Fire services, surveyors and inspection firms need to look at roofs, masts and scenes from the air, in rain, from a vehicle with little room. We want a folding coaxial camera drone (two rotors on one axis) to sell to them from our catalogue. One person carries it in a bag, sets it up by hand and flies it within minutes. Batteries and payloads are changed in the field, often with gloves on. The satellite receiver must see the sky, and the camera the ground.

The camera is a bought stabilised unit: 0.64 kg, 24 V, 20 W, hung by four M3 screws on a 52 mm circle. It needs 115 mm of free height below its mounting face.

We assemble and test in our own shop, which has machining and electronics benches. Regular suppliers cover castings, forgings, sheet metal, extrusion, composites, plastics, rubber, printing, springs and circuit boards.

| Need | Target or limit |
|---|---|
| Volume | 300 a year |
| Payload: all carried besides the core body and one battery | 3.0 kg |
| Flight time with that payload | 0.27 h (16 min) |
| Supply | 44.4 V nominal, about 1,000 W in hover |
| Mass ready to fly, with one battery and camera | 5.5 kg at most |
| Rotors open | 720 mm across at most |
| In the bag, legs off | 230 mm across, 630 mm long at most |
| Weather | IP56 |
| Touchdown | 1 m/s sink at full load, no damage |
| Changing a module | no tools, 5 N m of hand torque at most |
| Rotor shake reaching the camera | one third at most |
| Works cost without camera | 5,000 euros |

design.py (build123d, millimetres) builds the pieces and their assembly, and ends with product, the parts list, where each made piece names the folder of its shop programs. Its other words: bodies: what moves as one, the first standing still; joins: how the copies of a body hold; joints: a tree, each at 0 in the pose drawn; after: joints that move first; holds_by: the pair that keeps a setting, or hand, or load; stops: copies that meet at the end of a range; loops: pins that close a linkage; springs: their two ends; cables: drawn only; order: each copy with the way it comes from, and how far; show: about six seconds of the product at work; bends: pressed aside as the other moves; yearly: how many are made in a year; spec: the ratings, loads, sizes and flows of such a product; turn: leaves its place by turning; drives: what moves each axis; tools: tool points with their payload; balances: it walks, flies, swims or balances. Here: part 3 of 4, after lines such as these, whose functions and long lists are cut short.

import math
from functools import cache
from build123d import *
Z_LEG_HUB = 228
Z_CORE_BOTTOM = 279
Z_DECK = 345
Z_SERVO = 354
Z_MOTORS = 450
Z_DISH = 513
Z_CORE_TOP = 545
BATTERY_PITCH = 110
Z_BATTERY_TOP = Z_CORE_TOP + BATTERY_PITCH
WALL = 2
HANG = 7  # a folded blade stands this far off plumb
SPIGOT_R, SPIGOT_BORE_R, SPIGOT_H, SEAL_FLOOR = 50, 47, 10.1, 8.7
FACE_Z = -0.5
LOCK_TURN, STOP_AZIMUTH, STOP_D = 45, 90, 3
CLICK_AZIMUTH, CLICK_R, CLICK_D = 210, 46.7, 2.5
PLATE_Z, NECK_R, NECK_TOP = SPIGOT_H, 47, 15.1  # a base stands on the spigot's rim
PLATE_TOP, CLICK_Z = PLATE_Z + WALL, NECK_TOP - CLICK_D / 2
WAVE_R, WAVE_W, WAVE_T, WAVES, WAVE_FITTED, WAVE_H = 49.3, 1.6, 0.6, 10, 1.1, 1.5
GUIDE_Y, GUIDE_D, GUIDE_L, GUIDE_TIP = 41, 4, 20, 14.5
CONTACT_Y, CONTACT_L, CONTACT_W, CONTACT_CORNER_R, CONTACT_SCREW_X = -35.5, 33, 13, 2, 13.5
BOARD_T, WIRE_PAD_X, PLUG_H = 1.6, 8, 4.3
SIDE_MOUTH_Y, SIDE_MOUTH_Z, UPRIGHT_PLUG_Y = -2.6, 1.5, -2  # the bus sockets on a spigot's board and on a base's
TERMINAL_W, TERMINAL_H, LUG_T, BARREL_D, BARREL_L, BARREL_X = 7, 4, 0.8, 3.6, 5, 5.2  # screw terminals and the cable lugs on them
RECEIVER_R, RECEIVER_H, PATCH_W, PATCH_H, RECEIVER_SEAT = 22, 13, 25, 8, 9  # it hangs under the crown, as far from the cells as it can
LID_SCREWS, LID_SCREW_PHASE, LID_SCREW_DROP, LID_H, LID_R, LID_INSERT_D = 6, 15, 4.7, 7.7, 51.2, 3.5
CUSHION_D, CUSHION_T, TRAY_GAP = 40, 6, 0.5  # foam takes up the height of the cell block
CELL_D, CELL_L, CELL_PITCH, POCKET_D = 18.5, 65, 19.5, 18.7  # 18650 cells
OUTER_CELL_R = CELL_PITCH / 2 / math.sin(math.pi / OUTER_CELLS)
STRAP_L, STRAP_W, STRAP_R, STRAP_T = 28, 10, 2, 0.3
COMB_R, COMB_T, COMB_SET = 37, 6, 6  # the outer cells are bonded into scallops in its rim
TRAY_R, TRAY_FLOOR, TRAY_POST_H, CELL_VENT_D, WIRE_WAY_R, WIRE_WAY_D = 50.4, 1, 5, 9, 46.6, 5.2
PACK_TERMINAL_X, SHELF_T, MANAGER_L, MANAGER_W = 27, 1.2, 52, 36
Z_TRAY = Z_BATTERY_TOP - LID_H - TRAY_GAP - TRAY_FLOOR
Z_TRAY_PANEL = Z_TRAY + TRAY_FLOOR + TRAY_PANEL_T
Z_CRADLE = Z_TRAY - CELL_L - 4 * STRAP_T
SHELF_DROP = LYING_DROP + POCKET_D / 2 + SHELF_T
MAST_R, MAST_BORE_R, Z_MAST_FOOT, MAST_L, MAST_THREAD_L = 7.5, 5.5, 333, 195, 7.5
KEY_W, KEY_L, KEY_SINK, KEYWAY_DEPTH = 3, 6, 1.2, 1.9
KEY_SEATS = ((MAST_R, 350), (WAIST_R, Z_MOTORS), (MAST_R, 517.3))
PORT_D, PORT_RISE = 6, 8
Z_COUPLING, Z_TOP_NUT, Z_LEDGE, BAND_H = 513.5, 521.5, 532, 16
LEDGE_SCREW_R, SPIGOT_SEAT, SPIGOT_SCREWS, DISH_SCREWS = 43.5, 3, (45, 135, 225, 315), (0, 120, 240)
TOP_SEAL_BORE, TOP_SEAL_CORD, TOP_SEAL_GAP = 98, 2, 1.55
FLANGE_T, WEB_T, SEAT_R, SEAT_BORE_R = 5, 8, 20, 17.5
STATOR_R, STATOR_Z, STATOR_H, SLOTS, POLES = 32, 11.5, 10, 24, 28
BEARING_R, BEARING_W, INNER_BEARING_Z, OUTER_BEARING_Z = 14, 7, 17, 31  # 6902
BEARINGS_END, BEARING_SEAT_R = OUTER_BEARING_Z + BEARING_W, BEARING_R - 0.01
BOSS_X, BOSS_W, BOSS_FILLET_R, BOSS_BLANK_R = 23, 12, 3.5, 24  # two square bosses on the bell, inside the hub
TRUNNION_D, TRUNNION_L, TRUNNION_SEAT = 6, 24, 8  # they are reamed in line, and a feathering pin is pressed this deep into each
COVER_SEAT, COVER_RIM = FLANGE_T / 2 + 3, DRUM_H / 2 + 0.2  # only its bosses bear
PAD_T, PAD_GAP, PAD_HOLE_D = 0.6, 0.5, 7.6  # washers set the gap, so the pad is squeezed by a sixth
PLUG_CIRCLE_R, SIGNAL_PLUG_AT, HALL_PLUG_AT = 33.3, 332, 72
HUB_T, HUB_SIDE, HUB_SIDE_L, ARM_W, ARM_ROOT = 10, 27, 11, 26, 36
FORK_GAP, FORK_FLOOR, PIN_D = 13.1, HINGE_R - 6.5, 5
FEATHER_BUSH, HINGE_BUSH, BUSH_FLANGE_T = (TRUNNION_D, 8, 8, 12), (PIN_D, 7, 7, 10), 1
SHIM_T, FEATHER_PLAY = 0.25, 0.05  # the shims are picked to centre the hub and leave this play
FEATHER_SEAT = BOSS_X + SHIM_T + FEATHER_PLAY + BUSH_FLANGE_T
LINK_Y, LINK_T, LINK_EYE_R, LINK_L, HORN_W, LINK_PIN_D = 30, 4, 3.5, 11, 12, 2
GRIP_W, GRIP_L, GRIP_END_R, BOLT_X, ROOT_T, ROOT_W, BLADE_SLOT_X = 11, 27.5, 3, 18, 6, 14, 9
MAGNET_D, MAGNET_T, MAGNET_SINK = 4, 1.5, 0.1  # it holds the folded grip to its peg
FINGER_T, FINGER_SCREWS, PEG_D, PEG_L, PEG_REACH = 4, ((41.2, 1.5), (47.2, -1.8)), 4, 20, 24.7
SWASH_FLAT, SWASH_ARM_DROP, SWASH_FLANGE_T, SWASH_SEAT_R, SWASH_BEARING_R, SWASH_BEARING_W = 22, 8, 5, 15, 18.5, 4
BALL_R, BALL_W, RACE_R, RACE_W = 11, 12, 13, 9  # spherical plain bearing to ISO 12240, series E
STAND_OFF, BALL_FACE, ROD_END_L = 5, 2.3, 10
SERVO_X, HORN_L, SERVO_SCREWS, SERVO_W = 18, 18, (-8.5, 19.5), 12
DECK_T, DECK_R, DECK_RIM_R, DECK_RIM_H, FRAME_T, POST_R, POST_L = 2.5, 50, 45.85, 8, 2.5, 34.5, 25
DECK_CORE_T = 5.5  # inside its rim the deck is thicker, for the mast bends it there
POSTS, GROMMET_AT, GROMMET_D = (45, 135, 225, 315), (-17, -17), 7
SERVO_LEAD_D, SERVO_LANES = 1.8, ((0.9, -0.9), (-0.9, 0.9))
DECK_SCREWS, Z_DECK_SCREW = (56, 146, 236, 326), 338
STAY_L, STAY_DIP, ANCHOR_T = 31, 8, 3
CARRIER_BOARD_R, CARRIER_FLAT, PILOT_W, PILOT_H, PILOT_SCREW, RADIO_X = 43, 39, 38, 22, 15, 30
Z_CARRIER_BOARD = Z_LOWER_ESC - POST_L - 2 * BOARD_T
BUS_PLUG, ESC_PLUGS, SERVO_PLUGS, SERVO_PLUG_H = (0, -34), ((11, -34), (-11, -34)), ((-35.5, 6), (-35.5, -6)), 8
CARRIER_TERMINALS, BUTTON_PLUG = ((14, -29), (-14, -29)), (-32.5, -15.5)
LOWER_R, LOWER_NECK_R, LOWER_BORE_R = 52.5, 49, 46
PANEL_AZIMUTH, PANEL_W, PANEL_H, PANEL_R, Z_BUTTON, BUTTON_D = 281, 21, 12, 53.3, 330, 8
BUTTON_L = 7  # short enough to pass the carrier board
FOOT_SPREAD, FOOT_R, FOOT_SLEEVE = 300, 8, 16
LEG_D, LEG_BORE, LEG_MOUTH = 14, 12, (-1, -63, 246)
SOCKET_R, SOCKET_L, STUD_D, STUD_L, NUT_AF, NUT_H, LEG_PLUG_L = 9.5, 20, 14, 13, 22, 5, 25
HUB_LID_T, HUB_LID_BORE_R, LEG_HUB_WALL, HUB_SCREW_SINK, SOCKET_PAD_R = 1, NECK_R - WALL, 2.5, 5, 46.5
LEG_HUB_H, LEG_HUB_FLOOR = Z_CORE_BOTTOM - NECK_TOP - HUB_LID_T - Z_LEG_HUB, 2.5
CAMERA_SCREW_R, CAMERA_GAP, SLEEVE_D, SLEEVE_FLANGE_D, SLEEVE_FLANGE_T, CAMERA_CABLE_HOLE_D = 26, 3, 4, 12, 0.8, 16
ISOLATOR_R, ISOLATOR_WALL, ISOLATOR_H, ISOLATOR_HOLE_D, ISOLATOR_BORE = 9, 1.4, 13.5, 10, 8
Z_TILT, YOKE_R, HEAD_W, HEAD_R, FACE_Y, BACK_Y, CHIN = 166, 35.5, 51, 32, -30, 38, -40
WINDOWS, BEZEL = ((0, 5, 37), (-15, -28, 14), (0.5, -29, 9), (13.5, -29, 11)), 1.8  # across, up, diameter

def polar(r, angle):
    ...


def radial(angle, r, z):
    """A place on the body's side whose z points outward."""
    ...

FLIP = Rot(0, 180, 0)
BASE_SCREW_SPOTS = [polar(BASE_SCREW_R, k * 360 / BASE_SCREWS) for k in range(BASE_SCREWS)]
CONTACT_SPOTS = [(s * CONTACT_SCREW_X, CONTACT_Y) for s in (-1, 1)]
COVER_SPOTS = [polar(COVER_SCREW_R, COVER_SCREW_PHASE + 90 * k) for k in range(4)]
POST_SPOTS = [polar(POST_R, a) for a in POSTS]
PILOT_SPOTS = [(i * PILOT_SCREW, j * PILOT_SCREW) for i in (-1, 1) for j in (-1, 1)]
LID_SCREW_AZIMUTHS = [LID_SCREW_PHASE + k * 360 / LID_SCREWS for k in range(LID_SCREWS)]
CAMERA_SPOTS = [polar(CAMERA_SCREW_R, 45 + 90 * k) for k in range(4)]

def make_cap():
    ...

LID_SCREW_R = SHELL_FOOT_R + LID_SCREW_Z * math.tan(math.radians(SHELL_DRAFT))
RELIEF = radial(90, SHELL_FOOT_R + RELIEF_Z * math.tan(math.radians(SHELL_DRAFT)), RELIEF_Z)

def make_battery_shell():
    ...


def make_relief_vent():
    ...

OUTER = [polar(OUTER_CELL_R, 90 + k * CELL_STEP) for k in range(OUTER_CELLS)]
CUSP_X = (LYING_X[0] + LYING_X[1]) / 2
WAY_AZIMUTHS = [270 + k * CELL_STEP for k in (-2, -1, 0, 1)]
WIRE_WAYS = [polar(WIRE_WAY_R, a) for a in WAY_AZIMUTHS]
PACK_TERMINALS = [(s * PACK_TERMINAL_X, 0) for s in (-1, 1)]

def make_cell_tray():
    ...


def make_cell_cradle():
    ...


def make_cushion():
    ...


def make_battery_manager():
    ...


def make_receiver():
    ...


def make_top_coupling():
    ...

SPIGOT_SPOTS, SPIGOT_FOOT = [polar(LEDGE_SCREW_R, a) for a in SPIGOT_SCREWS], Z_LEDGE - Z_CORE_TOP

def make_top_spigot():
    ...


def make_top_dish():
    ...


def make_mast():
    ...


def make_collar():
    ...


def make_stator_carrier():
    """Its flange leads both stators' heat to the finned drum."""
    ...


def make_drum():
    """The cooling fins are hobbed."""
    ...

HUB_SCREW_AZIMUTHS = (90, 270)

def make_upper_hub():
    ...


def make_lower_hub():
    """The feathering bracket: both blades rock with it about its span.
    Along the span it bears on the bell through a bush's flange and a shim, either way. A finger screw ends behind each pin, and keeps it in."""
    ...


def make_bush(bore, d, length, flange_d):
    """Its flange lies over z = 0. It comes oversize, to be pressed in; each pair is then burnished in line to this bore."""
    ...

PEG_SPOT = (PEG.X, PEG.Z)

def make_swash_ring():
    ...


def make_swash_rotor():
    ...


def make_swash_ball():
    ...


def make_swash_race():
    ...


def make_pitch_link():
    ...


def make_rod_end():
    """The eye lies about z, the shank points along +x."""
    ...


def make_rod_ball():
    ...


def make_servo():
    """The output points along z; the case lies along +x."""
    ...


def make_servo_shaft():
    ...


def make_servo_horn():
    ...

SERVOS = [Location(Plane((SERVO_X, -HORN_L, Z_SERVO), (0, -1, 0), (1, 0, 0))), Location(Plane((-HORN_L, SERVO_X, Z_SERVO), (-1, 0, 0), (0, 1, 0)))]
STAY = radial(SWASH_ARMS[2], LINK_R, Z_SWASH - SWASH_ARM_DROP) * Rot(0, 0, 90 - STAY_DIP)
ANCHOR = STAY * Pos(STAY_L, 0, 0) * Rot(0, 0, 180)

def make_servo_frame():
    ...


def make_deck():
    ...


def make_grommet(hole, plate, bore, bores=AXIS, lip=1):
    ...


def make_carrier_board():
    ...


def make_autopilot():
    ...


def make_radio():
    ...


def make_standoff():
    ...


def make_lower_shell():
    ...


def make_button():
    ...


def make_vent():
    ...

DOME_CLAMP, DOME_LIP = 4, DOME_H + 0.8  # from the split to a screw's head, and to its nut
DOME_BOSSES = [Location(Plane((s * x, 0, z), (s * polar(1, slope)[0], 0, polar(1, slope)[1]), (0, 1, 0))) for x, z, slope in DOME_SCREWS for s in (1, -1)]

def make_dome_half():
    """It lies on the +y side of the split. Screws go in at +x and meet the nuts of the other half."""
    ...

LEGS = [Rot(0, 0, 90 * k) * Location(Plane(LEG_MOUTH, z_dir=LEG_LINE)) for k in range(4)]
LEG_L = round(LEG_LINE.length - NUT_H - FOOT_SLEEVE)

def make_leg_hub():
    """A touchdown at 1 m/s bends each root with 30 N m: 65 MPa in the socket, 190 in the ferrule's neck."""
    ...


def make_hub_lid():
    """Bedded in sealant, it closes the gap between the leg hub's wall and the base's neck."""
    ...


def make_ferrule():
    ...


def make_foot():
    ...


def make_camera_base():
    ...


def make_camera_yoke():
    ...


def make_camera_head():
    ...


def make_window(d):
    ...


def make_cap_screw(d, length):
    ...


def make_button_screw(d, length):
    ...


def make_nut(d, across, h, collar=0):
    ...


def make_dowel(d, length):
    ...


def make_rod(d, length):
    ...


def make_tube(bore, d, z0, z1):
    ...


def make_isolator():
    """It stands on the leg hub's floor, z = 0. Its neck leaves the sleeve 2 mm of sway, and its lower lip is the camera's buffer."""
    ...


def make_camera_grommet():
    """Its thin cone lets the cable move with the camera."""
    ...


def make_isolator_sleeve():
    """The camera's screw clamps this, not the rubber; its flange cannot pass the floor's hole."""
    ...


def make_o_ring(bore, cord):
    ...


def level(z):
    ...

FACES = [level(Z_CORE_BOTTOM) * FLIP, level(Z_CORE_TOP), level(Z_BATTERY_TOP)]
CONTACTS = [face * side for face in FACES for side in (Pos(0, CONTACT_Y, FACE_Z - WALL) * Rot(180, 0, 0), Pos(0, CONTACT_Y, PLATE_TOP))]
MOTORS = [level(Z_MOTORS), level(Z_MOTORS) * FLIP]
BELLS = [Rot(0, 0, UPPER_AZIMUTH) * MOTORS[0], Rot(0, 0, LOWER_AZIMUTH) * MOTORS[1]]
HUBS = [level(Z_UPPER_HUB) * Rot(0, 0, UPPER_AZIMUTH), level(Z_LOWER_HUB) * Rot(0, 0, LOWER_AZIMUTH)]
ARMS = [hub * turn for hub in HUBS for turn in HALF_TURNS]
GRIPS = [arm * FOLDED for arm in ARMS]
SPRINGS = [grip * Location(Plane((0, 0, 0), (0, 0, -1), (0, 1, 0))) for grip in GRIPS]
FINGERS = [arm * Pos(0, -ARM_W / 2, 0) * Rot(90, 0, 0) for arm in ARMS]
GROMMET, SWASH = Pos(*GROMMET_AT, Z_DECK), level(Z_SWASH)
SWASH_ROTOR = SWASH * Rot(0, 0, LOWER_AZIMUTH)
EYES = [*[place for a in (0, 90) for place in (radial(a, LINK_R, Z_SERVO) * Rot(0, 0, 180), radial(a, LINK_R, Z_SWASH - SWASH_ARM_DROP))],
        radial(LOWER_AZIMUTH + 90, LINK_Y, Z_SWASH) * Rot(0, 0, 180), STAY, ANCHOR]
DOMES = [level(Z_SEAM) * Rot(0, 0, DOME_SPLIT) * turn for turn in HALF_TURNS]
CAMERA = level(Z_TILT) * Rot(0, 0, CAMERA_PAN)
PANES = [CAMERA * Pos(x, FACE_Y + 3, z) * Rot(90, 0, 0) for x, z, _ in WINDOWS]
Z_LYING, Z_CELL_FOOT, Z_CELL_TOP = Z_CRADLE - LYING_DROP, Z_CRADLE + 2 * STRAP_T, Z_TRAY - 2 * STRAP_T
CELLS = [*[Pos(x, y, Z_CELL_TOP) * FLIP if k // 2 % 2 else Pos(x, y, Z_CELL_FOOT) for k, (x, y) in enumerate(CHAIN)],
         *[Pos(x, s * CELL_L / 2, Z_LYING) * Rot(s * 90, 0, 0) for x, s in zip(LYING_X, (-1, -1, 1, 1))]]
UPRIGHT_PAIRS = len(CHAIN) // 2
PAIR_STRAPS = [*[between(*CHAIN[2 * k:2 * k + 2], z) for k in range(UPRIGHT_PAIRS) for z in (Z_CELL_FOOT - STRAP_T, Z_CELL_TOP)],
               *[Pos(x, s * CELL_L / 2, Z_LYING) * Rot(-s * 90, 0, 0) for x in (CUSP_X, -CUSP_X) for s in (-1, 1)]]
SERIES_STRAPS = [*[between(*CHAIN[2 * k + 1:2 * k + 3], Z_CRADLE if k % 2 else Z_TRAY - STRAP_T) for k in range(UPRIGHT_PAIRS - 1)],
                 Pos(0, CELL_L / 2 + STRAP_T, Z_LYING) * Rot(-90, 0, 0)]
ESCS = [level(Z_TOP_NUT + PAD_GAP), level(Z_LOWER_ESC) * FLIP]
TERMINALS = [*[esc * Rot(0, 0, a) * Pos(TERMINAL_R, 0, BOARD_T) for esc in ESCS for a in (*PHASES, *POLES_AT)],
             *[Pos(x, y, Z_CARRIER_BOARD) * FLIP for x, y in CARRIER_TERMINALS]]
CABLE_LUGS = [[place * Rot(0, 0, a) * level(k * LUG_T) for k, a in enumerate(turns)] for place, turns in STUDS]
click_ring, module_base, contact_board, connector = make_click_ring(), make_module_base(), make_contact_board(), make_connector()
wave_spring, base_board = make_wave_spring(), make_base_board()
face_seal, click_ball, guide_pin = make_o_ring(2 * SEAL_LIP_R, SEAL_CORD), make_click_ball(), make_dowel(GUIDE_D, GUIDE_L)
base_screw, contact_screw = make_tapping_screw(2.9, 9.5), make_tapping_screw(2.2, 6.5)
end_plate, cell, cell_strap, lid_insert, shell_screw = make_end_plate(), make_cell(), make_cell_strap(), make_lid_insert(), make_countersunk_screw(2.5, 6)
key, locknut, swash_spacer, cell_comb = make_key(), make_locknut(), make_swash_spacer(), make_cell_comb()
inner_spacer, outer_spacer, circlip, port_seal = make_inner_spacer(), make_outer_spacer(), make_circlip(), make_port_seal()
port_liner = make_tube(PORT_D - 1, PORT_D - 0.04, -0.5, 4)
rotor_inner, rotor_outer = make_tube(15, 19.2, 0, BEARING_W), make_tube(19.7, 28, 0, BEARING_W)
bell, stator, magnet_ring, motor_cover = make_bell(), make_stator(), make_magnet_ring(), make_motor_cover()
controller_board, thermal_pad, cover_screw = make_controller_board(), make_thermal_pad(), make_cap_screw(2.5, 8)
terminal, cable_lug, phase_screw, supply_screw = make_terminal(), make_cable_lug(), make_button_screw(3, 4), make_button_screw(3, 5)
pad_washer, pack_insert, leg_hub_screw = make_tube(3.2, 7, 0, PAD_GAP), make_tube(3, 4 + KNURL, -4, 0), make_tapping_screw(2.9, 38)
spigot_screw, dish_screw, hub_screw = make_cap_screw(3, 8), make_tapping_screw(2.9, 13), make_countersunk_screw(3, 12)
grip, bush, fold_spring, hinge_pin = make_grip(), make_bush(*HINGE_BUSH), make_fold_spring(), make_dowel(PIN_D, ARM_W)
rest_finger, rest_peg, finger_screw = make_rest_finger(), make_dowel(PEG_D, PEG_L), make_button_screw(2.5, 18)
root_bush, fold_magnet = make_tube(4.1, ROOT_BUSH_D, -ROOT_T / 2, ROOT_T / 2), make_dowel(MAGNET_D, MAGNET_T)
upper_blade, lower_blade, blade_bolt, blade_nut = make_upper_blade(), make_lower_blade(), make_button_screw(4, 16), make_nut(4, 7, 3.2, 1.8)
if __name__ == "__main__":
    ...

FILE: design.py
    feather_bush, feather_shim, feather_pin = make_bush(*FEATHER_BUSH), make_tube(TRUNNION_D + 0.05, BOSS_W, 0, SHIM_T), make_dowel(TRUNNION_D, TRUNNION_L)
    rod_end, rod_ball, link_rod, ball_screw = make_rod_end(), make_rod_ball(), make_rod(2, 12), make_cap_screw(2, 12)
    servo, servo_shaft, servo_horn = make_servo(), make_servo_shaft(), make_servo_horn()
    servo_screw, horn_ball_screw = make_cap_screw(2, 6), make_cap_screw(2, 10)
    standoff, frame_screw, board_screw, pilot_screw = make_standoff(), make_cap_screw(3, 16), make_button_screw(3, 6), make_button_screw(2.5, 6)
    dome_half, dome_screw, dome_nut = make_dome_half(), make_cap_screw(2.5, 12), make_nut(2.5, 5, 2, 0.75)
    ferrule, leg, foot = make_ferrule(), make_tube(LEG_BORE, LEG_D, 0, LEG_L), make_foot()
    isolator, isolator_sleeve, camera_screw = make_isolator(), make_isolator_sleeve(), make_button_screw(3, 25)

    assembly = Compound(children=[
        level(Z_MAST_FOOT) * make_mast(),  # Mast-1
        *[Pos(r - KEY_SINK, 0, z) * key for r, z in KEY_SEATS],  # Key
        *[place * locknut for place in (level(Z_DECK - DECK_CORE_T) * FLIP, level(Z_TOP_NUT))],  # Locknut
        MOTORS[0] * make_stator_carrier(),  # Stator carrier-1
        MOTORS[0] * make_drum(),  # Drum-1
        *[e * level(-(PAD_GAP + PAD_T) / 2) * thermal_pad for e in ESCS],  # Thermal pad
        *[e * Pos(x, y, -PAD_GAP) * pad_washer for e in ESCS for x, y in POST_SPOTS],  # Pad washer
        *[e * controller_board for e in ESCS],  # Controller board
        *[ESCS[0] * Pos(x, y, BOARD_T) * board_screw for x, y in POST_SPOTS],  # Controller screw
        *[t * terminal for t in TERMINALS],  # Terminal
        *[place * cable_lug for stack in CABLE_LUGS for place in stack],  # Cable lug
        *[stack[0] * level(LUG_T) * phase_screw for stack in CABLE_LUGS if len(stack) == 1],  # Phase screw
        *[stack[-1] * level(LUG_T) * supply_screw for stack in CABLE_LUGS if len(stack) == 2],  # Supply screw
        *[stack[-1] * level(LUG_T) * board_screw for stack in CABLE_LUGS if len(stack) == 3],  # Pack screw
        *[m * level(STATOR_Z) * stator for m in MOTORS],  # Stator
        *[m * level(PORT_RISE) * port_seal for m in MOTORS],  # Port seal
        *[m * radial(90, SEAT_BORE_R, PORT_RISE) * port_liner for m in MOTORS],  # Port liner
        *[b * bell for b in BELLS],  # Bell
        *[b * magnet_ring for b in BELLS],  # Magnet ring
        *[m * level(z) * rotor_inner for m in MOTORS for z in (INNER_BEARING_Z, OUTER_BEARING_Z)],  # Rotor bearing inner
        *[m * level(z) * rotor_outer for m in MOTORS for z in (INNER_BEARING_Z, OUTER_BEARING_Z)],  # Rotor bearing outer
        *[m * level(INNER_BEARING_Z + BEARING_W) * inner_spacer for m in MOTORS],  # Inner spacer
        *[m * level(INNER_BEARING_Z + BEARING_W) * outer_spacer for m in MOTORS],  # Outer spacer
        *[b * level(BEARINGS_END) * circlip for b in BELLS],  # Circlip
        *[m * motor_cover for m in MOTORS],  # Motor cover
        *[m * Pos(x, y, COVER_SEAT) * cover_screw for m in MOTORS for x, y in COVER_SPOTS],  # Cover screw
        HUBS[0] * make_upper_hub(),  # Upper hub-1
        *[HUBS[0] * radial(a, HUB_SIDE - 0.1, 0) * hub_screw for a in HUB_SCREW_AZIMUTHS],  # Hub screw
        HUBS[1] * make_lower_hub(),  # Lower hub-1

        *[arm * radial(0, FEATHER_SEAT, 0) * FLIP * feather_bush for arm in ARMS[2:]],  # Feather bush
        *[arm * radial(0, BOSS_X, 0) * feather_shim for arm in ARMS[2:]],  # Feather shim
        *[arm * radial(0, BOSS_X - TRUNNION_SEAT, 0) * feather_pin for arm in ARMS[2:]],  # Feather pin
        *[g * grip for g in GRIPS],  # Grip
        *[g * Pos(PEG_REACH, 0, MAGNET_SINK - HUB_T / 2) * fold_magnet for g in GRIPS],  # Fold magnet
        *[g * radial(a, FORK_GAP / 2, 0) * FLIP * bush for g in GRIPS for a in (90, 270)],  # Bush
        *[s * fold_spring for s in SPRINGS],  # Fold spring
        *[g * radial(90, -ARM_W / 2, 0) * hinge_pin for g in GRIPS],  # Hinge pin
        *[f * rest_finger for f in FINGERS],  # Rest finger
        *[f * Pos(*PEG_SPOT, FINGER_T) * FLIP * rest_peg for f in FINGERS],  # Rest peg
        *[f * Pos(x, y, FINGER_T) * finger_screw for f in FINGERS for x, y in FINGER_SCREWS],  # Finger screw
        *[g * upper_blade for g in GRIPS[:2]],  # Upper blade
        *[g * lower_blade for g in GRIPS[2:]],  # Lower blade
        *[g * Pos(BOLT_X, 0, 0) * root_bush for g in GRIPS],  # Root bush
        *[g * Pos(BOLT_X, 0, HUB_T / 2) * blade_bolt for g in GRIPS],  # Blade bolt
        *[g * Pos(BOLT_X, 0, -HUB_T / 2) * FLIP * blade_nut for g in GRIPS],  # Blade nut
        level(Z_MOTORS + BEARINGS_END) * make_collar(),  # Collar-1
        level(Z_COUPLING) * make_top_coupling(),  # Top coupling-1
        level(Z_DISH) * make_top_dish(),  # Top dish-1
        *[Pos(*polar(LEDGE_SCREW_R, a), Z_LEDGE) * dish_screw for a in DISH_SCREWS],  # Dish screw
        level(Z_LEDGE + TOP_SEAL_GAP / 2) * make_o_ring(TOP_SEAL_BORE, TOP_SEAL_CORD),  # Top seal-1
        FACES[1] * make_top_spigot(),  # Top spigot-1
        *[Pos(x, y, Z_LEDGE + SPIGOT_SEAT) * spigot_screw for x, y in SPIGOT_SPOTS],  # Spigot screw
        *[SWASH * side * level(BALL_W / 2) * swash_spacer for side in (Rot(), FLIP)],  # Swash spacer
        SWASH * make_swash_ball(),  # Swash ball-1
        SWASH * make_swash_race(),  # Swash race-1
        SWASH * make_swash_ring(),  # Swash ring-1
        SWASH * make_tube(30, 32.6, -SWASH_BEARING_W / 2, SWASH_BEARING_W / 2),  # Swash bearing inner-1
        SWASH * make_tube(33, 37, -SWASH_BEARING_W / 2, SWASH_BEARING_W / 2),  # Swash bearing outer-1
        SWASH_ROTOR * make_swash_rotor(),  # Swash rotor-1
        HUBS[1] * Pos(0, LINK_Y, 0) * Location(Plane.YZ) * make_pitch_link(),  # Pitch link-1
        HUBS[1] * Pos(0, LINK_Y, 0) * radial(0, -HORN_W / 2, 0) * make_dowel(LINK_PIN_D, HORN_W),  # Link pin-1
        *[e * rod_end for e in EYES],  # Rod end
        *[e * rod_ball for e in EYES],  # Rod ball
        *[e * radial(0, 5.5, 0) * FLIP * link_rod for e in EYES[:5:2]],  # Link rod
        STAY * radial(0, 5.5, 0) * FLIP * make_rod(2, STAY_L - 11),  # Stay rod-1
        *[EYES[k] * level(BALL_FACE) * ball_screw for k in (1, 3, 4, 5, 6)],  # Ball screw
        ANCHOR * level(-STAND_OFF - ANCHOR_T) * FLIP * make_nut(2, 4, 1.6),  # Anchor nut-1
        *[EYES[k] * level(BALL_FACE) * horn_ball_screw for k in (0, 2)],  # Horn ball screw
        *[s * servo for s in SERVOS],  # Servo
        *[s * servo_shaft for s in SERVOS],  # Servo shaft
        *[s * servo_horn for s in SERVOS],  # Servo horn
        *[s * Pos(x, 0, z) * servo_screw for s in SERVOS for x, z in ((SERVO_SCREWS[0], -1), (SERVO_SCREWS[1], -1), (0, 4))],  # Servo screw
        level(Z_DECK) * make_deck(),  # Deck-1
        level(Z_DECK) * make_servo_frame(),  # Servo frame-1
        GROMMET * make_grommet(GROMMET_D, DECK_CORE_T, SERVO_LEAD_D, SERVO_LANES),  # Grommet-1
        *[Pos(x, y, Z_CARRIER_BOARD + BOARD_T) * standoff for x, y in POST_SPOTS],  # Standoff
        *[Pos(x, y, Z_DECK + FRAME_T) * frame_screw for x, y in POST_SPOTS],  # Frame screw
        level(Z_CARRIER_BOARD) * make_carrier_board(),  # Carrier board-1
        *[Pos(x, y, Z_CARRIER_BOARD) * FLIP * board_screw for x, y in POST_SPOTS],  # Board screw
        level(Z_CARRIER_BOARD) * make_autopilot(),  # Autopilot-1
        *[Pos(x, y, Z_CARRIER_BOARD + BOARD_T) * pilot_screw for x, y in PILOT_SPOTS],  # Autopilot screw
        Pos(RADIO_X, 0, Z_CARRIER_BOARD) * make_radio(),  # Radio-1
        level(Z_DECK - DECK_T - 0.6) * make_o_ring(92, 1.5),  # Deck seal-1
        level(Z_CORE_BOTTOM) * Rot(0, 0, PANEL_AZIMUTH) * make_lower_shell(),  # Lower shell-1
        *[radial(a, LOWER_NECK_R - 0.12, Z_DECK_SCREW) * shell_screw for a in DECK_SCREWS],  # Shell screw
        radial(PANEL_AZIMUTH, PANEL_R - 0.8, Z_BUTTON) * make_button(),  # Button-1
        radial(PANEL_AZIMUTH + 180, PANEL_R - 0.8, Z_BUTTON) * make_vent(),  # Vent-1
        *[d * dome_half for d in DOMES],  # Dome half
        *[d * boss * level(DOME_CLAMP) * dome_screw for d in DOMES for boss in DOME_BOSSES[::2]],  # Dome screw
        *[d * boss * level(DOME_CLAMP) * dome_nut for d in DOMES for boss in DOME_BOSSES[1::2]],  # Dome nut
        *[f * module_base for f in FACES],  # Module base
        *[f * level(PLATE_TOP + WAVE_FITTED / 2) * wave_spring for f in FACES],  # Wave spring
        *[f * click_ring for f in FACES],  # Click ring
        *[f * Pos(*polar(CLICK_R, CLICK_AZIMUTH), CLICK_Z) * click_ball for f in FACES],  # Click ball
        *[f * level((SEAL_FLOOR + PLATE_Z) / 2) * face_seal for f in FACES],  # Face seal
        *[f * Pos(0, GUIDE_Y, GUIDE_TIP - GUIDE_L) * guide_pin for f in FACES],  # Guide pin
        *[c * contact_board for c in CONTACTS[::2]],  # Contact board
        *[c * base_board for c in CONTACTS[1::2]],  # Base board
        *[c * connector for c in CONTACTS],  # Connector
        *[c * Pos(x, 0, BOARD_T) * contact_screw for c in CONTACTS for x, _ in CONTACT_SPOTS],  # Contact screw
        *[FACES[1] * Pos(x, y, NECK_TOP + WALL) * base_screw for x, y in BASE_SCREW_SPOTS],  # Base screw
        level(Z_CRADLE - SHELF_DROP) * make_battery_manager(),  # Battery manager-1
        FACES[1] * level(NECK_TOP) * make_battery_shell(),  # Battery shell-1
        FACES[1] * level(NECK_TOP) * RELIEF * make_relief_vent(),  # Relief vent-1
        level(Z_CRADLE) * make_cell_cradle(),  # Cell cradle-1
        *[c * cell for c in CELLS],  # Cell
        *[level(z) * cell_comb for z in (Z_CELL_FOOT + COMB_SET, Z_CELL_TOP - COMB_SET - COMB_T)],  # Cell comb
        *[s * cell_strap for s in PAIR_STRAPS + SERIES_STRAPS],  # Cell strap
        level(Z_TRAY) * FLIP * make_cell_tray(),  # Cell tray-1
        *[Pos(x, y, Z_TRAY + TRAY_FLOOR) * pack_insert for x, y in PACK_TERMINALS],  # Pack insert
        level((Z_BATTERY_TOP + FACE_Z - WALL + Z_TRAY_PANEL - CUSHION_T) / 2) * make_cushion(),  # Cushion-1
        *[f * end_plate for f in FACES[::2]],  # End plate
        *[FACES[2] * radial(a, LID_R - 0.1, -LID_SCREW_DROP) * lid_insert for a in LID_SCREW_AZIMUTHS],  # Lid insert
        *[FACES[2] * radial(a, LID_SCREW_R - 0.1, -LID_SCREW_DROP) * shell_screw for a in LID_SCREW_AZIMUTHS],  # Lid screw
        FACES[2] * level(NECK_TOP + RECEIVER_SEAT) * make_receiver(),  # Receiver-1
        FACES[2] * level(NECK_TOP) * make_cap(),  # Cap-1
        level(Z_LEG_HUB) * make_leg_hub(),  # Leg hub-1
        level(Z_LEG_HUB + LEG_HUB_H) * make_hub_lid(),  # Hub lid-1
        *[Pos(x, y, Z_LEG_HUB + HUB_SCREW_SINK) * FLIP * leg_hub_screw for x, y in BASE_SCREW_SPOTS],  # Leg hub screw
        level(Z_LEG_HUB + LEG_HUB_FLOOR) * make_camera_grommet(),  # Camera grommet-1
        *[place * ferrule for place in LEGS],  # Ferrule
        *[place * level(NUT_H) * leg for place in LEGS],  # Leg
        *[place * level(NUT_H + LEG_L + FOOT_SLEEVE) * foot for place in LEGS],  # Foot
        *[Pos(x, y, Z_LEG_HUB + LEG_HUB_FLOOR) * isolator for x, y in CAMERA_SPOTS],  # Isolator
        *[Pos(x, y, Z_LEG_HUB + LEG_HUB_FLOOR + ISOLATOR_H) * isolator_sleeve for x, y in CAMERA_SPOTS],  # Isolator sleeve
        *[Pos(x, y, Z_LEG_HUB + LEG_HUB_FLOOR + ISOLATOR_H + SLEEVE_FLANGE_T) * camera_screw for x, y in CAMERA_SPOTS],  # Camera screw
        level(Z_TILT) * make_camera_base(),  # Camera base-1
        CAMERA * make_camera_yoke(),  # Camera yoke-1
        CAMERA * make_camera_head(),  # Camera head-1
        PANES[0] * make_window(WINDOWS[0][2]),  # Thermal window-1
        PANES[1] * make_window(WINDOWS[1][2]),  # Zoom window-1
        PANES[2] * make_window(WINDOWS[2][2]),  # Wide window-1
        PANES[3] * make_window(WINDOWS[3][2]),  # Rangefinder window-1
    ])


# ================================================================ the product

def copies(name, *numbers):
    """copies("Pin", 4) is Pin-1 to Pin-4; copies("Pin", 3, 4) is Pin-3 to Pin-4."""
    first, last = numbers if len(numbers) == 2 else (1, numbers[0])
    return [f"{name}-{k}" for k in range(first, last + 1)]


def spot(place, x=0, y=0, z=0):
    return [round(v, 3) for v in (place * Pos(x, y, z)).position]


def way(place, x=0, y=0, z=1):
    return [round(v, 5) for v in (place * Pos(x, y, z)).position - place.position]


def made(name, material, finish, *threads, **more):
    return {name: {"folder": name.lower().replace(" ", "_"), "material": material, "finish": finish, **({"threads": list(threads)} if threads else {}), **more}}


def bought(name, what, finish=None, grams=None, *threads, **more):
    known = {"finish": finish, "grams": grams, "threads": list(threads)}
    return {name: {"bought": what, **{k: v for k, v in known.items() if v}, **more}}


def thread(d, pitch, start, end, male=False):
    return {"male": male, "d": d, "pitch": pitch, "from": list(start), "to": list(end)}


def put(names, come=(0, 0, 1), travel=40, **more):
    return {"put": [names] if isinstance(names, str) else names, "from": list(come), "travel": travel, **more}


def first(name):
    return {"put": [name] if isinstance(name, str) else name}


def group(name, *steps):
    return {"group": name, "steps": list(steps)}


AL, HARD_AL, STAINLESS, NYLON = "aluminium 6061-T6", "aluminium 7075-T6", "stainless steel 304", "PA12"
GLOSS, ANODISED, GREY, CARBON, UNSEEN = "#18181a plastic", "#2a2a2d anodised aluminium", "#58595c plastic", "#3c3d40 plastic", "black plastic"
CLEAR = "anodised aluminium"
CAMERA_UNIT = "stabilised two-axis EO/IR gimbal camera 24 V 20 W: direct-drive servo motors with encoders and slip rings"
MOTOR_UNIT = "frameless outrunner motor 6410, 24N28P, 115 rpm/V, 44.4 V 1000 W, epoxy-coated class H winding with three Hall sensors and a thermistor"
SERVO_UNIT = "sealed metal-gear digital servo 23 x 12 x 27.5, 7.4 V, 0.6 N m, 0.07 s per 60 deg"
LINED_BUSH = "flanged plain bearing {} x {} x {}, flange {}, bronze-backed with a PTFE lining"
HARD_PIN = "dowel pin {} h6 x {}, hardened and ground stainless"
MAGNETIC_PIN = "ISO 8734 dowel pin {} m6 x {}, hardened martensitic stainless"
SEALING_SCREW = "self-sealing countersunk screw M2.5 x 6 with an O-ring under its head, stainless"
SEALING_THREAD = thread(2.5, 0.45, (0, 0, -1.6), (0, 0, -6), True)
ABOVE, BELOW = (0, 0, 1), (0, 0, -1)
SIDES = (ABOVE, BELOW)
BLADES = copies("Upper blade", 2) + copies("Lower blade", 2)
ARM_BODIES, ARM_HUBS = ["upper rotor"] * 2 + ["lower hub"] * 2, ["Upper hub-1"] * 2 + ["Lower hub-1"] * 2
SPIGOTS, RINGS = ["End plate-1", "Top spigot-1", "End plate-2"], ["leg ring", "battery ring", "cap ring"]
CONTACT_BOARDS = [f"{name} board-{k}" for k in (1, 2, 3) for name in ("Contact", "Base")]
PANE_NAMES = ["Thermal window-1", "Zoom window-1", "Wide window-1", "Rangefinder window-1"]
PAIR_CELLS = [k // 2 for k in range(len(PAIR_STRAPS))]  # the pair that each of the first layer's straps is welded to
# The second layer: each strap, and the first of the two straps that it joins, which lie at the same end of neighbouring pairs.
BRIDGES = [(len(PAIR_STRAPS) + k + 1, 2 * pair + 2 - pair % 2) for k, pair in enumerate((*range(UPRIGHT_PAIRS - 1), UPRIGHT_PAIRS))]
# The start: on their Hall sensors the drives have full torque from rest, and know their angle. At 1 A the lower rotor creeps anticlockwise until a blade touches a leg;
# then both turn clockwise in step, the way that the skewed legs leave room, under speed control: 190 rpm at once, which frees the magnets and swings the blades
# over the legs, then up to 400 rpm in a second. A blade meets its stop with 0.14 J at most, 20 MPa in its root. After half a second more the blades lie level, and only
# then does the lower rotor reverse. Even if they rebound with 0.7 of their speed they stay 40 degrees from plumb, where the legs need 25.
KICK = ((35, 3), (70, 20), (110, 55), (140, 90 - HANG), (500, 90 - HANG))  # degrees turned, and degrees that the blades have risen
CLEAR_OF_LEGS = {"lower rotor": -18}
BLADES_OUT = {**CLEAR_OF_LEGS, **{f"fold {k}": 90 - HANG for k in (1, 2, 3, 4)}}


def rotor_copies(m):
    return [f"Bell-{m}", f"Magnet ring-{m}", *copies("Rotor bearing outer", 2 * m - 1, 2 * m), f"Outer spacer-{m}", f"Circlip-{m}"]


def arm_copies(k):
    return [*copies("Bush", 2 * k - 1, 2 * k), f"Rest finger-{k}", f"Rest peg-{k}", f"Fold spring-{k}", *copies("Finger screw", 2 * k - 1, 2 * k)]


def motor_steps(m):
    """The stator's leads are drawn through the mast before it is seated."""
    side, bearing = SIDES[m - 1], lambda k: [f"Rotor bearing inner-{k}", f"Rotor bearing outer-{k}"]
    return [put(f"Stator-{m}", side, 120), {"put": [f"Port seal-{m}"], "in_place": "poured"},
            group(f"bell {m}", first(f"Bell-{m}"), put(f"Magnet ring-{m}", SIDES[m % 2], 20), put(bearing(2 * m - 1), side),
                  put([f"Inner spacer-{m}", f"Outer spacer-{m}"], side), put(bearing(2 * m), side), put(f"Circlip-{m}", side, 15)),
            put(f"@bell {m}", side, 120), put(f"Motor cover-{m}", side, 120), put(copies("Cover screw", 4 * m - 3, 4 * m), side, 25)]


def lug_steps(studs, side, screws):
    """The lugs of these studs, layer by layer, and the screws through them."""
    layers = [[f"Cable lug-{sum(map(len, CABLE_LUGS[:s])) + k + 1}" for s in studs if k < len(CABLE_LUGS[s])] for k in range(3)]
    return [*[put(layer, side, 8) for layer in layers if layer], put(screws, side, 8)]


def controller_steps(m, fasteners):
    side, studs = SIDES[m - 1], range(5 * m - 5, 5 * m)
    return [put(f"Thermal pad-{m}", side, 25), put(copies("Pad washer", 4 * m - 3, 4 * m), side, 25),
            group(f"controller {m}", first(f"Controller board-{m}"), put([f"Terminal-{s + 1}" for s in studs], side, 5)), put(f"@controller {m}", side, 25), put(fasteners, side, 12),
            *lug_steps(studs, side, copies("Phase screw", 3 * m - 2, 3 * m) + copies("Supply screw", 2 * m - 1, 2 * m))]


def bush_steps(k):
    """From inside the fork, one after the other."""
    arm = ARMS[k - 1]
    return [{"put": [f"Bush-{n}"], "path": [[round(far * v, 3) for v in way(arm, *along)] for far, along in ((HINGE_BUSH[2] + 1, (0, s, 0)), (15, (1, 0, 0)))]}
            for n, s in ((2 * k - 1, -1), (2 * k, 1))]


def arm_steps(k):
    arm, grip = ARMS[k - 1], GRIPS[k - 1]
    return [group(f"finger {k}", first(f"Rest finger-{k}"), put(f"Rest peg-{k}", way(arm, 0, -1, 0), 22)), put(f"@finger {k}", way(arm, 0, -1, 0), 22),
            put(copies("Finger screw", 2 * k - 1, 2 * k), way(arm, 0, -1, 0), 20), put(f"Fold spring-{k}", way(arm, 1, 0, 0), 18),
            group(f"grip {k}", first(f"Grip-{k}"), put(f"Fold magnet-{k}", way(grip, z=-1), 4)),
            put(f"@grip {k}", way(grip, 1, 0, 0), 32), put(f"Hinge pin-{k}", way(arm, 0, 1, 0), 28)]


def blade_steps(k):
    grip = GRIPS[k - 1]
    return [group(f"blade {k}", first(BLADES[k - 1]), put(f"Root bush-{k}", way(grip), 8)), put(f"@blade {k}", way(grip, 1, 0, 0), 20),
            put(f"Blade bolt-{k}", way(grip), 18), put(f"Blade nut-{k}", way(grip, z=-1), 7)]


def eye(k):
    return [f"Rod end-{k}", f"Rod ball-{k}"]


def servo_steps(k):
    out = way(SERVOS[k - 1])
    return [put([f"Servo-{k}", f"Servo shaft-{k}"], ABOVE, 20), put(copies("Servo screw", 3 * k - 2, 3 * k - 1), out, 8), put(f"Servo horn-{k}", out, 5), put(f"Servo screw-{3 * k}", out, 8)]


def link_steps(k):
    out = way(SERVOS[k - 1])
    return [group(f"link {k}", first(eye(2 * k - 1)), put(f"Link rod-{k}", ABOVE, 8), put(eye(2 * k), ABOVE, 8)), put(f"@link {k}", out, 30),
            put([f"Horn ball screw-{k}", f"Ball screw-{k}"], out, 14)]


def contact_steps(k):
    back = way(CONTACTS[k - 1])
    return [group(f"contact {k}", first(CONTACT_BOARDS[k - 1]), put(f"Connector-{k}", way(CONTACTS[k - 1], z=-1), 5)), put(f"@contact {k}", back, 70),
            put(copies("Contact screw", 2 * k - 1, 2 * k), back, 10)]


def spigot_steps(k):
    return [first(SPIGOTS[k - 1]), put(f"Guide pin-{k}", way(FACES[k - 1]), 10), *contact_steps(2 * k - 1)]


def lock_steps(k):
    """A base goes onto its spigot; its spring and ring drop over it, and the ring is turned home."""
    out = way(FACES[k - 1])
    return [group(f"base {k}", first(f"Module base-{k}"), put(f"Face seal-{k}", way(FACES[k - 1], z=-1), 12), *contact_steps(2 * k)), put(f"@base {k}", out, 25), put(f"Wave spring-{k}", out, 30),
            put(f"Click ring-{k}", out, 30, turn={"at": spot(FACES[k - 1]), "axis": out, "angle": LOCK_TURN}), put(f"Click ball-{k}", out, 10)]


def leg_steps(k):
    out = way(LEGS[k - 1])
    return [group(f"leg {k}", first(f"Ferrule-{k}"), put(f"Leg-{k}", out, 30), put(f"Foot-{k}", out, 15)), put(f"@leg {k}", out, 20)]


def each(steps, numbers):
    return [step for k in numbers for step in steps(k)]


# Supply rails
#   44.4 V, 23 A in full-load hover and 50 A peak: twelve pairs of cells in series, the battery manager (fuse, shunt, thermistor, pre-charge, charge and discharge switches), the connector's
#     blades, and the trunk, which runs from end face to end face by both controllers' terminals, so a pack fits at either.
#     The manager conducts both ways: the pack takes the rotors' braking current, and is charged through the same blades on a dock with the same spigot.
#     Beside a fuller pack it keeps its charge switch open until the two are level. If it refuses current, the controllers stop braking at 54 V and let the rotors coast,
#     and a switched resistor on the carrier board holds the trunk to 55 V, under the converters' 60, the capacitors' 63 and the bridges' 80.
#     Power wires are 2.5 mm2 and winding ends 1.5 mm2, in thin-wall ETFE; in the core they end in crimped lugs, and where one is soldered a bead of silicone stakes it.
#   7.4 V 4 A for the servos, 5 V 1.2 A for autopilot and radio, 24 V 1 A for the payload bus: converters on the carrier board.
# Loads
#   Rotor motors, 15 A each in full-load hover and 26 A peak: a controller board each, in the dry rooms at the mast's ends, with a shunt, an over-current trip and two thermistors.
#     Three winding ends and a Hall lead come through each potted port. Only the coated windings get wet: the air and rain that cool them pass through the drum and out below.
#     A signal lead brings throttle, telemetry and the enable line. There is no brake.
#   Servos, 2 A each at stall: a three-core lead of 0.34 mm2 each from a latched 3 A socket on the carrier, through the deck's grommet. Every plug on carrier and controllers is latched.
#   Camera (its own drivers, encoders and slip rings) and satellite receiver: the 2.6 mm bus cable with 24 V, Ethernet and CAN. The compass is the receiver's, in the cap.
#     The leads on the cell tray are laid so that their field there is opposite to the cells'; the autopilot takes out the rest by the manager's current, calibrated for each pack.
#   Button: a changeover. Pushed in, it raises the enable line, which then holds itself from the 5 V rail through a bounce or a lost lead. Let out, it grounds the line,
#     and so shuts down the three converters and both controllers' gate supplies. Its lamp shows the 5 V rail.
RED, BLACK, BUS, THIN, WHITE = "red plastic", "black plastic", "blue plastic", "grey plastic", "white plastic"
POLARITY = ((-1, RED), (1, BLACK))
WORLD, FORE, AFT = Pos(), (0, -1, 0), (0, 1, 0)
POWER_D, PHASE_D, BUS_D, LEAD_D, TAP_D = 2.4, 1.8, 2.6, 1.5, 0.8
Z_PLUGS, Z_UNDER_PLUGS = Z_CARRIER_BOARD + BOARD_T + PLUG_H, Z_CARRIER_BOARD - PLUG_H
Z_MAST_TOP, Z_MANAGER, Z_LID_BOARD = Z_MAST_FOOT + MAST_L, Z_CRADLE - SHELF_DROP - 1.5, Z_BATTERY_TOP + FACE_Z - WALL - BOARD_T
Z_TOP_BOARD, Z_PACK_BOARD, Z_BOTTOM_BOARD = Z_LID_BOARD - BATTERY_PITCH, Z_CORE_TOP + PLATE_TOP + BOARD_T, Z_CORE_BOTTOM - FACE_Z + WALL + BOARD_T


def cable(d, finish, *stations):
    """A station is (x, y, z, heading), or the same with the place that it is measured in."""
    def station(x, y, z, heading, place=WORLD):
        return ["frame", spot(place, x, y, z), way(place, *Vector(heading).normalized())]
    return {"d": d, "finish": finish, "through": [station(*s) for s in stations]}


def back(stations):
    return [(x, y, z, tuple(-v for v in heading), *place) for x, y, z, heading, *place in stations[::-1]]


def barrel(lug, side):
    """Into a lug's barrel, from its +y or its -y side."""
    return BARREL_X, side * BARREL_L / 2, BARREL_D / 2 + 0.1, (0, -side, 0), lug


def round_about(r, azimuths, z, fall=0):
    sense = math.copysign(90, azimuths[-1] - azimuths[0])
    return [(*polar(r, a), z - fall * k, (*polar(1, a + sense), -fall / 25)) for k, a in enumerate(azimuths)]


def out_of_the_mast(m, lane, lug, side):
    """From a lane of the bore, over the locknut, to a lug on that end's controller."""
    return [(*lane, (Z_MAST_TOP, Z_MAST_FOOT)[m], SIDES[m]), (BARREL_X - 6, side * 7, 7, (1, 0, -0.3), lug), barrel(lug, side)]


def motor_cables(m):
    place, esc, end = MOTORS[m], ESCS[m], (Z_MAST_TOP - Z_MOTORS, Z_MOTORS - Z_MAST_FOOT)[m]

    def up_the_mast(x, z, y):
        return [(x, SEAT_R + 2, PORT_RISE + z, FORE, place), (x, MAST_BORE_R + 1, PORT_RISE + z, FORE, place), (1.4 * x, y, PORT_RISE + 6, ABOVE, place), (1.4 * x, y, end, ABOVE, place)]
    phases = [cable(PHASE_D, WHITE, (*polar(STATOR_R - 3, a), STATOR_Z - 2.5, (0, -0.6, -1), place), *up_the_mast(*lane), *out_of_the_mast(m, (0, 0), CABLE_LUGS[5 * m + k][0], -1)[1:])
              for k, (a, lane) in enumerate(((75, (1.3, -0.1, 3.2)), (90, (0, -1.4, 1.9)), (105, (-1.3, -0.1, 3.2))))]
    return [*phases, cable(LEAD_D, THIN, *up_the_mast(0, 1.35, 4.3), (3, 18, 17, AFT, esc), (*polar(PLUG_CIRCLE_R, HALL_PLUG_AT), BOARD_T + PLUG_H, BELOW, esc))]


def trunk(s, finish):
    """One pole, from the top contact board to the bottom one. Both end leads are long enough to be screwed on while their covers are held aside."""
    upper, lower, carrier = (CABLE_LUGS[k + (s > 0)] for k in (3, 8, 10))
    z = Z_TOP_BOARD - POWER_D / 2
    top = [(s * 22, -15, z - 3, (s * 0.4, 1, 0.3)), (s * 25, 6, z - 1, AFT), (s * 30, 12, z - 1, (s, 0, 0)), (s * 35, 0, z - 1, FORE), (s * 24, -26, z - 1, (-s, -0.7, 0)), (s * WIRE_PAD_X, CONTACT_Y + 3, z, (-s, -0.2, 0))]
    drop = [(-s * 19, -28, Z_CARRIER_BOARD + 14.5, (0, -1, -0.7)), (-s * 14, -CARRIER_FLAT - 3.5, Z_CARRIER_BOARD + 2, (s * 0.4, -0.1, -1))]
    z = Z_BOTTOM_BOARD + POWER_D / 2
    # The two tails run side by side; the black one passes well under the leads that come down.
    if s < 0:
        bottom = [(28, -38, Z_CARRIER_BOARD - 12, (1, 0.3, -0.3)), *tail(42.6), (-14, -41, z + 4, (1, -0.4, -0.1)), (0, -43.5, z + 2, (1, 0, -0.1)), (WIRE_PAD_X, CONTACT_Y, z, (0, 1, -0.1))]
    else:
        bottom = [(-14, -39, Z_CARRIER_BOARD - 13, (0.8, -0.4, -0.6)), *round_about(40, (275, 310), Z_CARRIER_BOARD - 16), *tail(40), (-WIRE_PAD_X, CONTACT_Y, z, (1, -0.2, -0.4))]
    return [cable(POWER_D, finish, *back([barrel(upper[1], s)]), *top),
            cable(POWER_D, finish, *back(out_of_the_mast(0, (s * 3.6, -1), upper[0], s)), (s * 3.6, -1, Z_MOTORS + 25, BELOW), (0, 1 + s * 1.6, Z_MOTORS, (-s, 0, -5)),
                  (-s * 3.6, -1, Z_MOTORS - 25, BELOW), *out_of_the_mast(1, (-s * 3.6, -1), lower[0], s)),
            cable(POWER_D, finish, *back([barrel(lower[1], s)]), *drop, barrel(carrier[0], s)),
            cable(POWER_D, finish, *back([barrel(carrier[1], -s)]), *bottom)]


def tail(r):
    """More than halfway round the autopilot, and down toward the core's bottom contact board."""
    return round_about(r, range(-15, 211, 45), Z_CARRIER_BOARD - 12, 2)

def side_socket(k):
    """Into the bus socket of a spigot's board, which faces the axis."""
    return 0, SIDE_MOUTH_Y, BOARD_T + SIDE_MOUTH_Z, AFT, CONTACTS[k]


def upright_socket(k):
    """Out of the bus socket of a base's board."""
    return 0, UPRIGHT_PLUG_Y, BOARD_T + PLUG_H, ABOVE, CONTACTS[k]


def lid_loop(inset):
    """Slack in the tray's well, round the lid's board: the lid lifts 35 mm to be plugged in."""
    z = Z_TRAY + TRAY_FLOOR + BUS_D / 2
    return [(9, inset - 45.5, z + 1, (1, 0.4, 0)), (17.5 - inset, -34, z, AFT), (8.5, -23 - inset, z + 0.6, (-1, 0, 0))]


def wire_way(k, r, z0=Z_CRADLE - 3, lean=(0, 0)):
    """Up between two outer cells, and through the tray's notch, where it may already lean toward its way on."""
    x, y = polar(r, WAY_AZIMUTHS[k])
    return [(x, y, z0, ABOVE), (x, y, Z_TRAY - 6, ABOVE), (x + 2 * lean[0], y + 2 * lean[1], Z_TRAY + TRAY_FLOOR / 2, (*lean, 1))]


def to_the_manager(x, s, lane=None):
    """Under the lying cells, from the +y or the -y side."""
    x1 = x if lane is None else lane
    return [(x, s * (CELL_L / 2 + 1.5), Z_LYING - 6.5, (0, -s, -0.6)), (x1, s * 26, Z_LYING - 8.5, (0, -s, -0.1)), (x1, s * MANAGER_W / 2, Z_MANAGER, (0, -s, -0.3))]


TRAY_LANES = ((18, 33), (23, 27))  # off the middle: the base's lead and the manager's, for plus and for minus; they are glued down there


def pack_pole(s, finish):
    """The base's lead, the manager's and the lid's meet on a post of the tray, where they are screwed down from above once the block is in its shell."""
    lugs, k, z = CABLE_LUGS[12 + (s > 0)], 2 + s, Z_LID_BOARD - POWER_D / 2
    near, far = lugs[1 + (s > 0)], lugs[2 - (s > 0)]
    inner, outer = TRAY_LANES[s > 0]
    return [cable(POWER_D, finish, (s * WIRE_PAD_X, CONTACT_Y - 2, Z_PACK_BOARD + POWER_D / 2, ABOVE), *wire_way(k, WIRE_WAY_R + 2.1, lean=(-s * 0.45, 0.1)),
                  (s * 19, -37, z + 0.8, (s * 0.1, 1, 0)), (s * inner, -17, z - 0.9, AFT), barrel(near, -s)),
            cable(POWER_D, finish, *back(to_the_manager(s * 15.5, -1, s * 17.5)), *wire_way(k, WIRE_WAY_R - 0.55, lean=(s * 0.2, 0.1)),
                  (s * 25.5, -35, z - 0.4, (s * 0.6, 1, -0.1)), (s * outer, -17, z - 0.9, AFT), barrel(lugs[0], -s)),
            cable(POWER_D, finish, (s * WIRE_PAD_X, CONTACT_Y + 3, z, (s * 0.5, 1, 0)), (s * 12, -27.5, z + 0.3, (s, 0.7, 0.2)), (s * 17, -25, z + 1.5, (s, 0.4, 0)), (s * 36, -15, z + 1.5, (s * 0.4, 1, 0)), (s * 39, 13, z, AFT),
                  (s * 28, 23, z, (-s, 0, 0)), (s * 18.5, 13, z, FORE), barrel(far, s))]


def top_tap(r, *azimuths):
    """From the strap under a vent of the tray, down the balance way."""
    over = round_about(r, azimuths, Z_TRAY_PANEL + TAP_D)[1:]
    return cable(TAP_D, WHITE, (*polar(r, azimuths[0]), Z_CELL_TOP + STRAP_T, ABOVE), (*polar(r, azimuths[0]), Z_TRAY_PANEL, ABOVE), *over, (*WIRE_WAYS[0], Z_TRAY_PANEL, BELOW),
                 (*WIRE_WAYS[0], Z_CRADLE - 3, BELOW), (-38.5, -23, Z_LYING - 4, (0.1, 0.3, -1)), (-32, -14, Z_MANAGER + 1.5, (1, 1, -0.2)), (-MANAGER_L / 2, -8, Z_MANAGER, (1, 0.3, 0)))


def from_below(d, finish, x, y, *stations):
    """From the strap over a vent of the cradle."""
    return cable(d, finish, (x, y, Z_CELL_FOOT - STRAP_T, BELOW), (x, y, Z_CRADLE - 2, BELOW), *stations)


BESIDE_STRAP = CELL_L / 2 + STRAP_T
SIGNAL_PLUGS = [(*polar(PLUG_CIRCLE_R, SIGNAL_PLUG_AT), BOARD_T + PLUG_H, ABOVE, esc) for esc in ESCS]
CABLES = [
    # the pack's minus, its link to the lying cells, and its plus
    from_below(POWER_D, BLACK, -16.5, 36.5, *to_the_manager(-15.5, 1, -17.5)),
    from_below(POWER_D, RED, *OUTER[7], (CUSP_X, -BESIDE_STRAP - POWER_D / 2, Z_LYING, (1, 0.1, -0.3))),
    cable(POWER_D, RED, (-9, -BESIDE_STRAP - POWER_D / 2, Z_LYING, (1, 0, -0.6)), *to_the_manager(-2, -1)),
    # eleven balance taps, one between each pair and the next, and the thermistor's lead
    top_tap(OUTER_CELL_R, 201, 202), top_tap(22.5, 270, 240), top_tap(22.5, 210, 211), top_tap(22, 90, 120, 150, 180), top_tap(37.5, 311, 280, 250), top_tap(OUTER_CELL_R, 173, 195),
    from_below(TAP_D, WHITE, *OUTER[6], *to_the_manager(0.5, -1)), from_below(TAP_D, WHITE, 0, -22, (0, -27, Z_LYING + 7, FORE), (0, -BESIDE_STRAP - 1, Z_LYING, BELOW), *to_the_manager(1.5, -1)),
    from_below(TAP_D, WHITE, *OUTER[0], *to_the_manager(0, 1)), from_below(TAP_D, WHITE, 16.5, 36.5, *to_the_manager(15.5, 1, 17.5)),
    cable(TAP_D, WHITE, (9, -BESIDE_STRAP - TAP_D / 2, Z_LYING, (-1, 0, -0.6)), *to_the_manager(2.5, -1)),
    cable(TAP_D, WHITE, (2, BESIDE_STRAP + STRAP_T + TAP_D / 2, Z_LYING, BELOW), *to_the_manager(2, 1)),
    *[lead for pole in POLARITY for lead in pack_pole(*pole) + trunk(*pole)],
    cable(BUS_D, BUS, upright_socket(3), *wire_way(2, WIRE_WAY_R + 2, Z_CRADLE - 4, (0.4, 0.4)), *lid_loop(0), side_socket(4)),
    cable(1, THIN, *back(to_the_manager(3.5, -1)), *wire_way(2, WIRE_WAY_R - 0.8, Z_CRADLE, (0.6, 0.1)), *lid_loop(1.9), (2, *side_socket(4)[1:])),  # the fuel gauge's CAN pair
    cable(BUS_D, BUS, upright_socket(5), (9, -35, Z_BATTERY_TOP + 26, (1, 0.3, 0)), *round_about(33, (330, 390, 450, 490), Z_BATTERY_TOP + 23, 1),
          (*polar(RECEIVER_R, 180), Z_BATTERY_TOP + NECK_TOP + 3, (1, -0.5, 0))),
    cable(BUS_D, BUS, *back([side_socket(2)]), (7, 12, Z_TOP_BOARD - 0.5, AFT), (0, 22, Z_TOP_BOARD - 0.5, (-1, 0, 0)), (-4, 6, Z_TOP_BOARD - 2, FORE),
          (0, -3.8, Z_MAST_TOP, BELOW), (0, -3.8, Z_MAST_FOOT, BELOW), (0, -20, Z_PLUGS + 5, FORE), (*BUS_PLUG, Z_PLUGS, BELOW)),
    *motor_cables(0), *motor_cables(1),
    cable(LEAD_D, THIN, SIGNAL_PLUGS[0], (14, -4, 15, (-1, 0.3, 0), ESCS[0]), (0, -1.4, Z_MAST_TOP, BELOW), (0, -1.4, Z_MAST_FOOT, BELOW),
          (6, -18, Z_PLUGS + 5, FORE), (*ESC_PLUGS[0], Z_PLUGS, BELOW)),
    cable(LEAD_D, THIN, SIGNAL_PLUGS[1], (-16, -14, Z_PLUGS + 6, (1, -0.5, 0)), (*ESC_PLUGS[1], Z_PLUGS, BELOW)),
    *[cable(SERVO_LEAD_D, THIN, (*start, Z_SERVO, heading), (*lane, 2, BELOW, GROMMET), (*lane, -DECK_CORE_T - 3, BELOW, GROMMET),
            (plug[0] + 8, plug[1] - 6, Z_PLUGS + 11.5, (-1, 1, 0)), (*plug, Z_CARRIER_BOARD + BOARD_T + SERVO_PLUG_H, BELOW))
      for start, heading, lane, plug in zip(((-9.5, -18), (-18, -9.5)), ((-1, 0, 0), FORE), SERVO_LANES, SERVO_PLUGS)],
    cable(LEAD_D, THIN, (0, 0, -BUTTON_L, BELOW, radial(PANEL_AZIMUTH, PANEL_R - 0.8, Z_BUTTON)), (5, -41, Z_BUTTON - 6, (-0.3, -0.2, -1)), (0, -45, Z_CARRIER_BOARD - 4, BELOW),
          *round_about(46, (250, 215, 185), Z_CARRIER_BOARD - 17), (-39, 3, Z_CARRIER_BOARD - 15, (1, 0, 0.2)), (-32.5, -7, Z_CARRIER_BOARD - 13, FORE), (*BUTTON_PLUG, Z_UNDER_PLUGS, ABOVE)),
    cable(BUS_D, BUS, (*BUS_PLUG, Z_UNDER_PLUGS, BELOW), *round_about(36, (290, 315), Z_CARRIER_BOARD - 14), *tail(37), (-10, -23.5, Z_BOTTOM_BOARD + 2.5, (1, 0, -0.1)), side_socket(0)),
    # A turn of slack in the leg hub lets it be plugged in before the hub is closed.
    cable(BUS_D, BUS, upright_socket(1), *round_about(30, range(300, 541, 60), Z_LEG_HUB + 23), (-17, -14, Z_LEG_HUB + 23, (1, 0, 0)), (-5, -6, Z_LEG_HUB + 21, (1, 1, -0.8)),
          (0, 0, Z_LEG_HUB + 9, BELOW), (0, 0, Z_LEG_HUB - CAMERA_GAP, BELOW)),
]

product = {
    "name": "Coaxial camera drone",
    "yearly": 300,
    "balances": True,
    "pieces": {
        **made("Mast", HARD_AL, CLEAR, *[thread(15, 1, (0, 0, a), (0, 0, b), True) for a, b in ((0, MAST_THREAD_L), (MAST_L, MAST_L - MAST_THREAD_L))]),
        **made("Stator carrier", AL, CLEAR), **made("Drum", AL, "#4a4b4e anodised aluminium"), **made("Bell", HARD_AL, ANODISED),
        **made("Inner spacer", STAINLESS, "stainless steel"), **made("Outer spacer", AL, "aluminium"),
        **made("Swash spacer", STAINLESS, "stainless steel"), **made("Collar", AL, ANODISED),
        **made("Motor cover", "PC", GLOSS), **made("Thermal pad", "silicone", "grey rubber"),
        **made("Controller board", "FR4", "green plastic"), **made("Carrier board", "FR4", "green plastic"),
        **made("Contact board", "FR4", "green plastic"), **made("Base board", "FR4", "green plastic"),
        **made("Upper hub", HARD_AL, ANODISED), **made("Lower hub", HARD_AL, ANODISED), **made("Grip", HARD_AL, ANODISED),
        **made("Rest finger", "aluminium 5052-H32", ANODISED), **made("Fold spring", "stainless spring steel 301", "stainless steel", flexible=True),
        **made("Upper blade", "PA6-GF30", CARBON), **made("Lower blade", "PA6-GF30", CARBON),
        **made("Top coupling", AL, "#77787b anodised aluminium"), **made("Top dish", "PC", GLOSS), **made("Top spigot", "PC", UNSEEN),
        **made("Swash ring", HARD_AL, CLEAR), **made("Swash rotor", HARD_AL, CLEAR), **made("Pitch link", "acetal (POM)", UNSEEN),
        **made("Deck", AL, CLEAR), **made("Servo frame", NYLON, UNSEEN),
        **made("Lower shell", "PC", GREY), **made("Dome half", "PC", GREY), **made("Leg hub", "aluminium A356", "#58595c paint"), **made("Hub lid", "aluminium 5052-H32", ANODISED),
        **made("Module base", "PC", UNSEEN), **made("Click ring", AL, ANODISED),
        **made("Battery shell", "PC V0", GLOSS), **made("End plate", "PC V0", UNSEEN), **made("Cap", "PC", GLOSS),
        **made("Cell cradle", NYLON, UNSEEN), **made("Cell tray", NYLON, UNSEEN), **made("Cell comb", NYLON, UNSEEN), **made("Cushion", "foam", "grey rubber"),
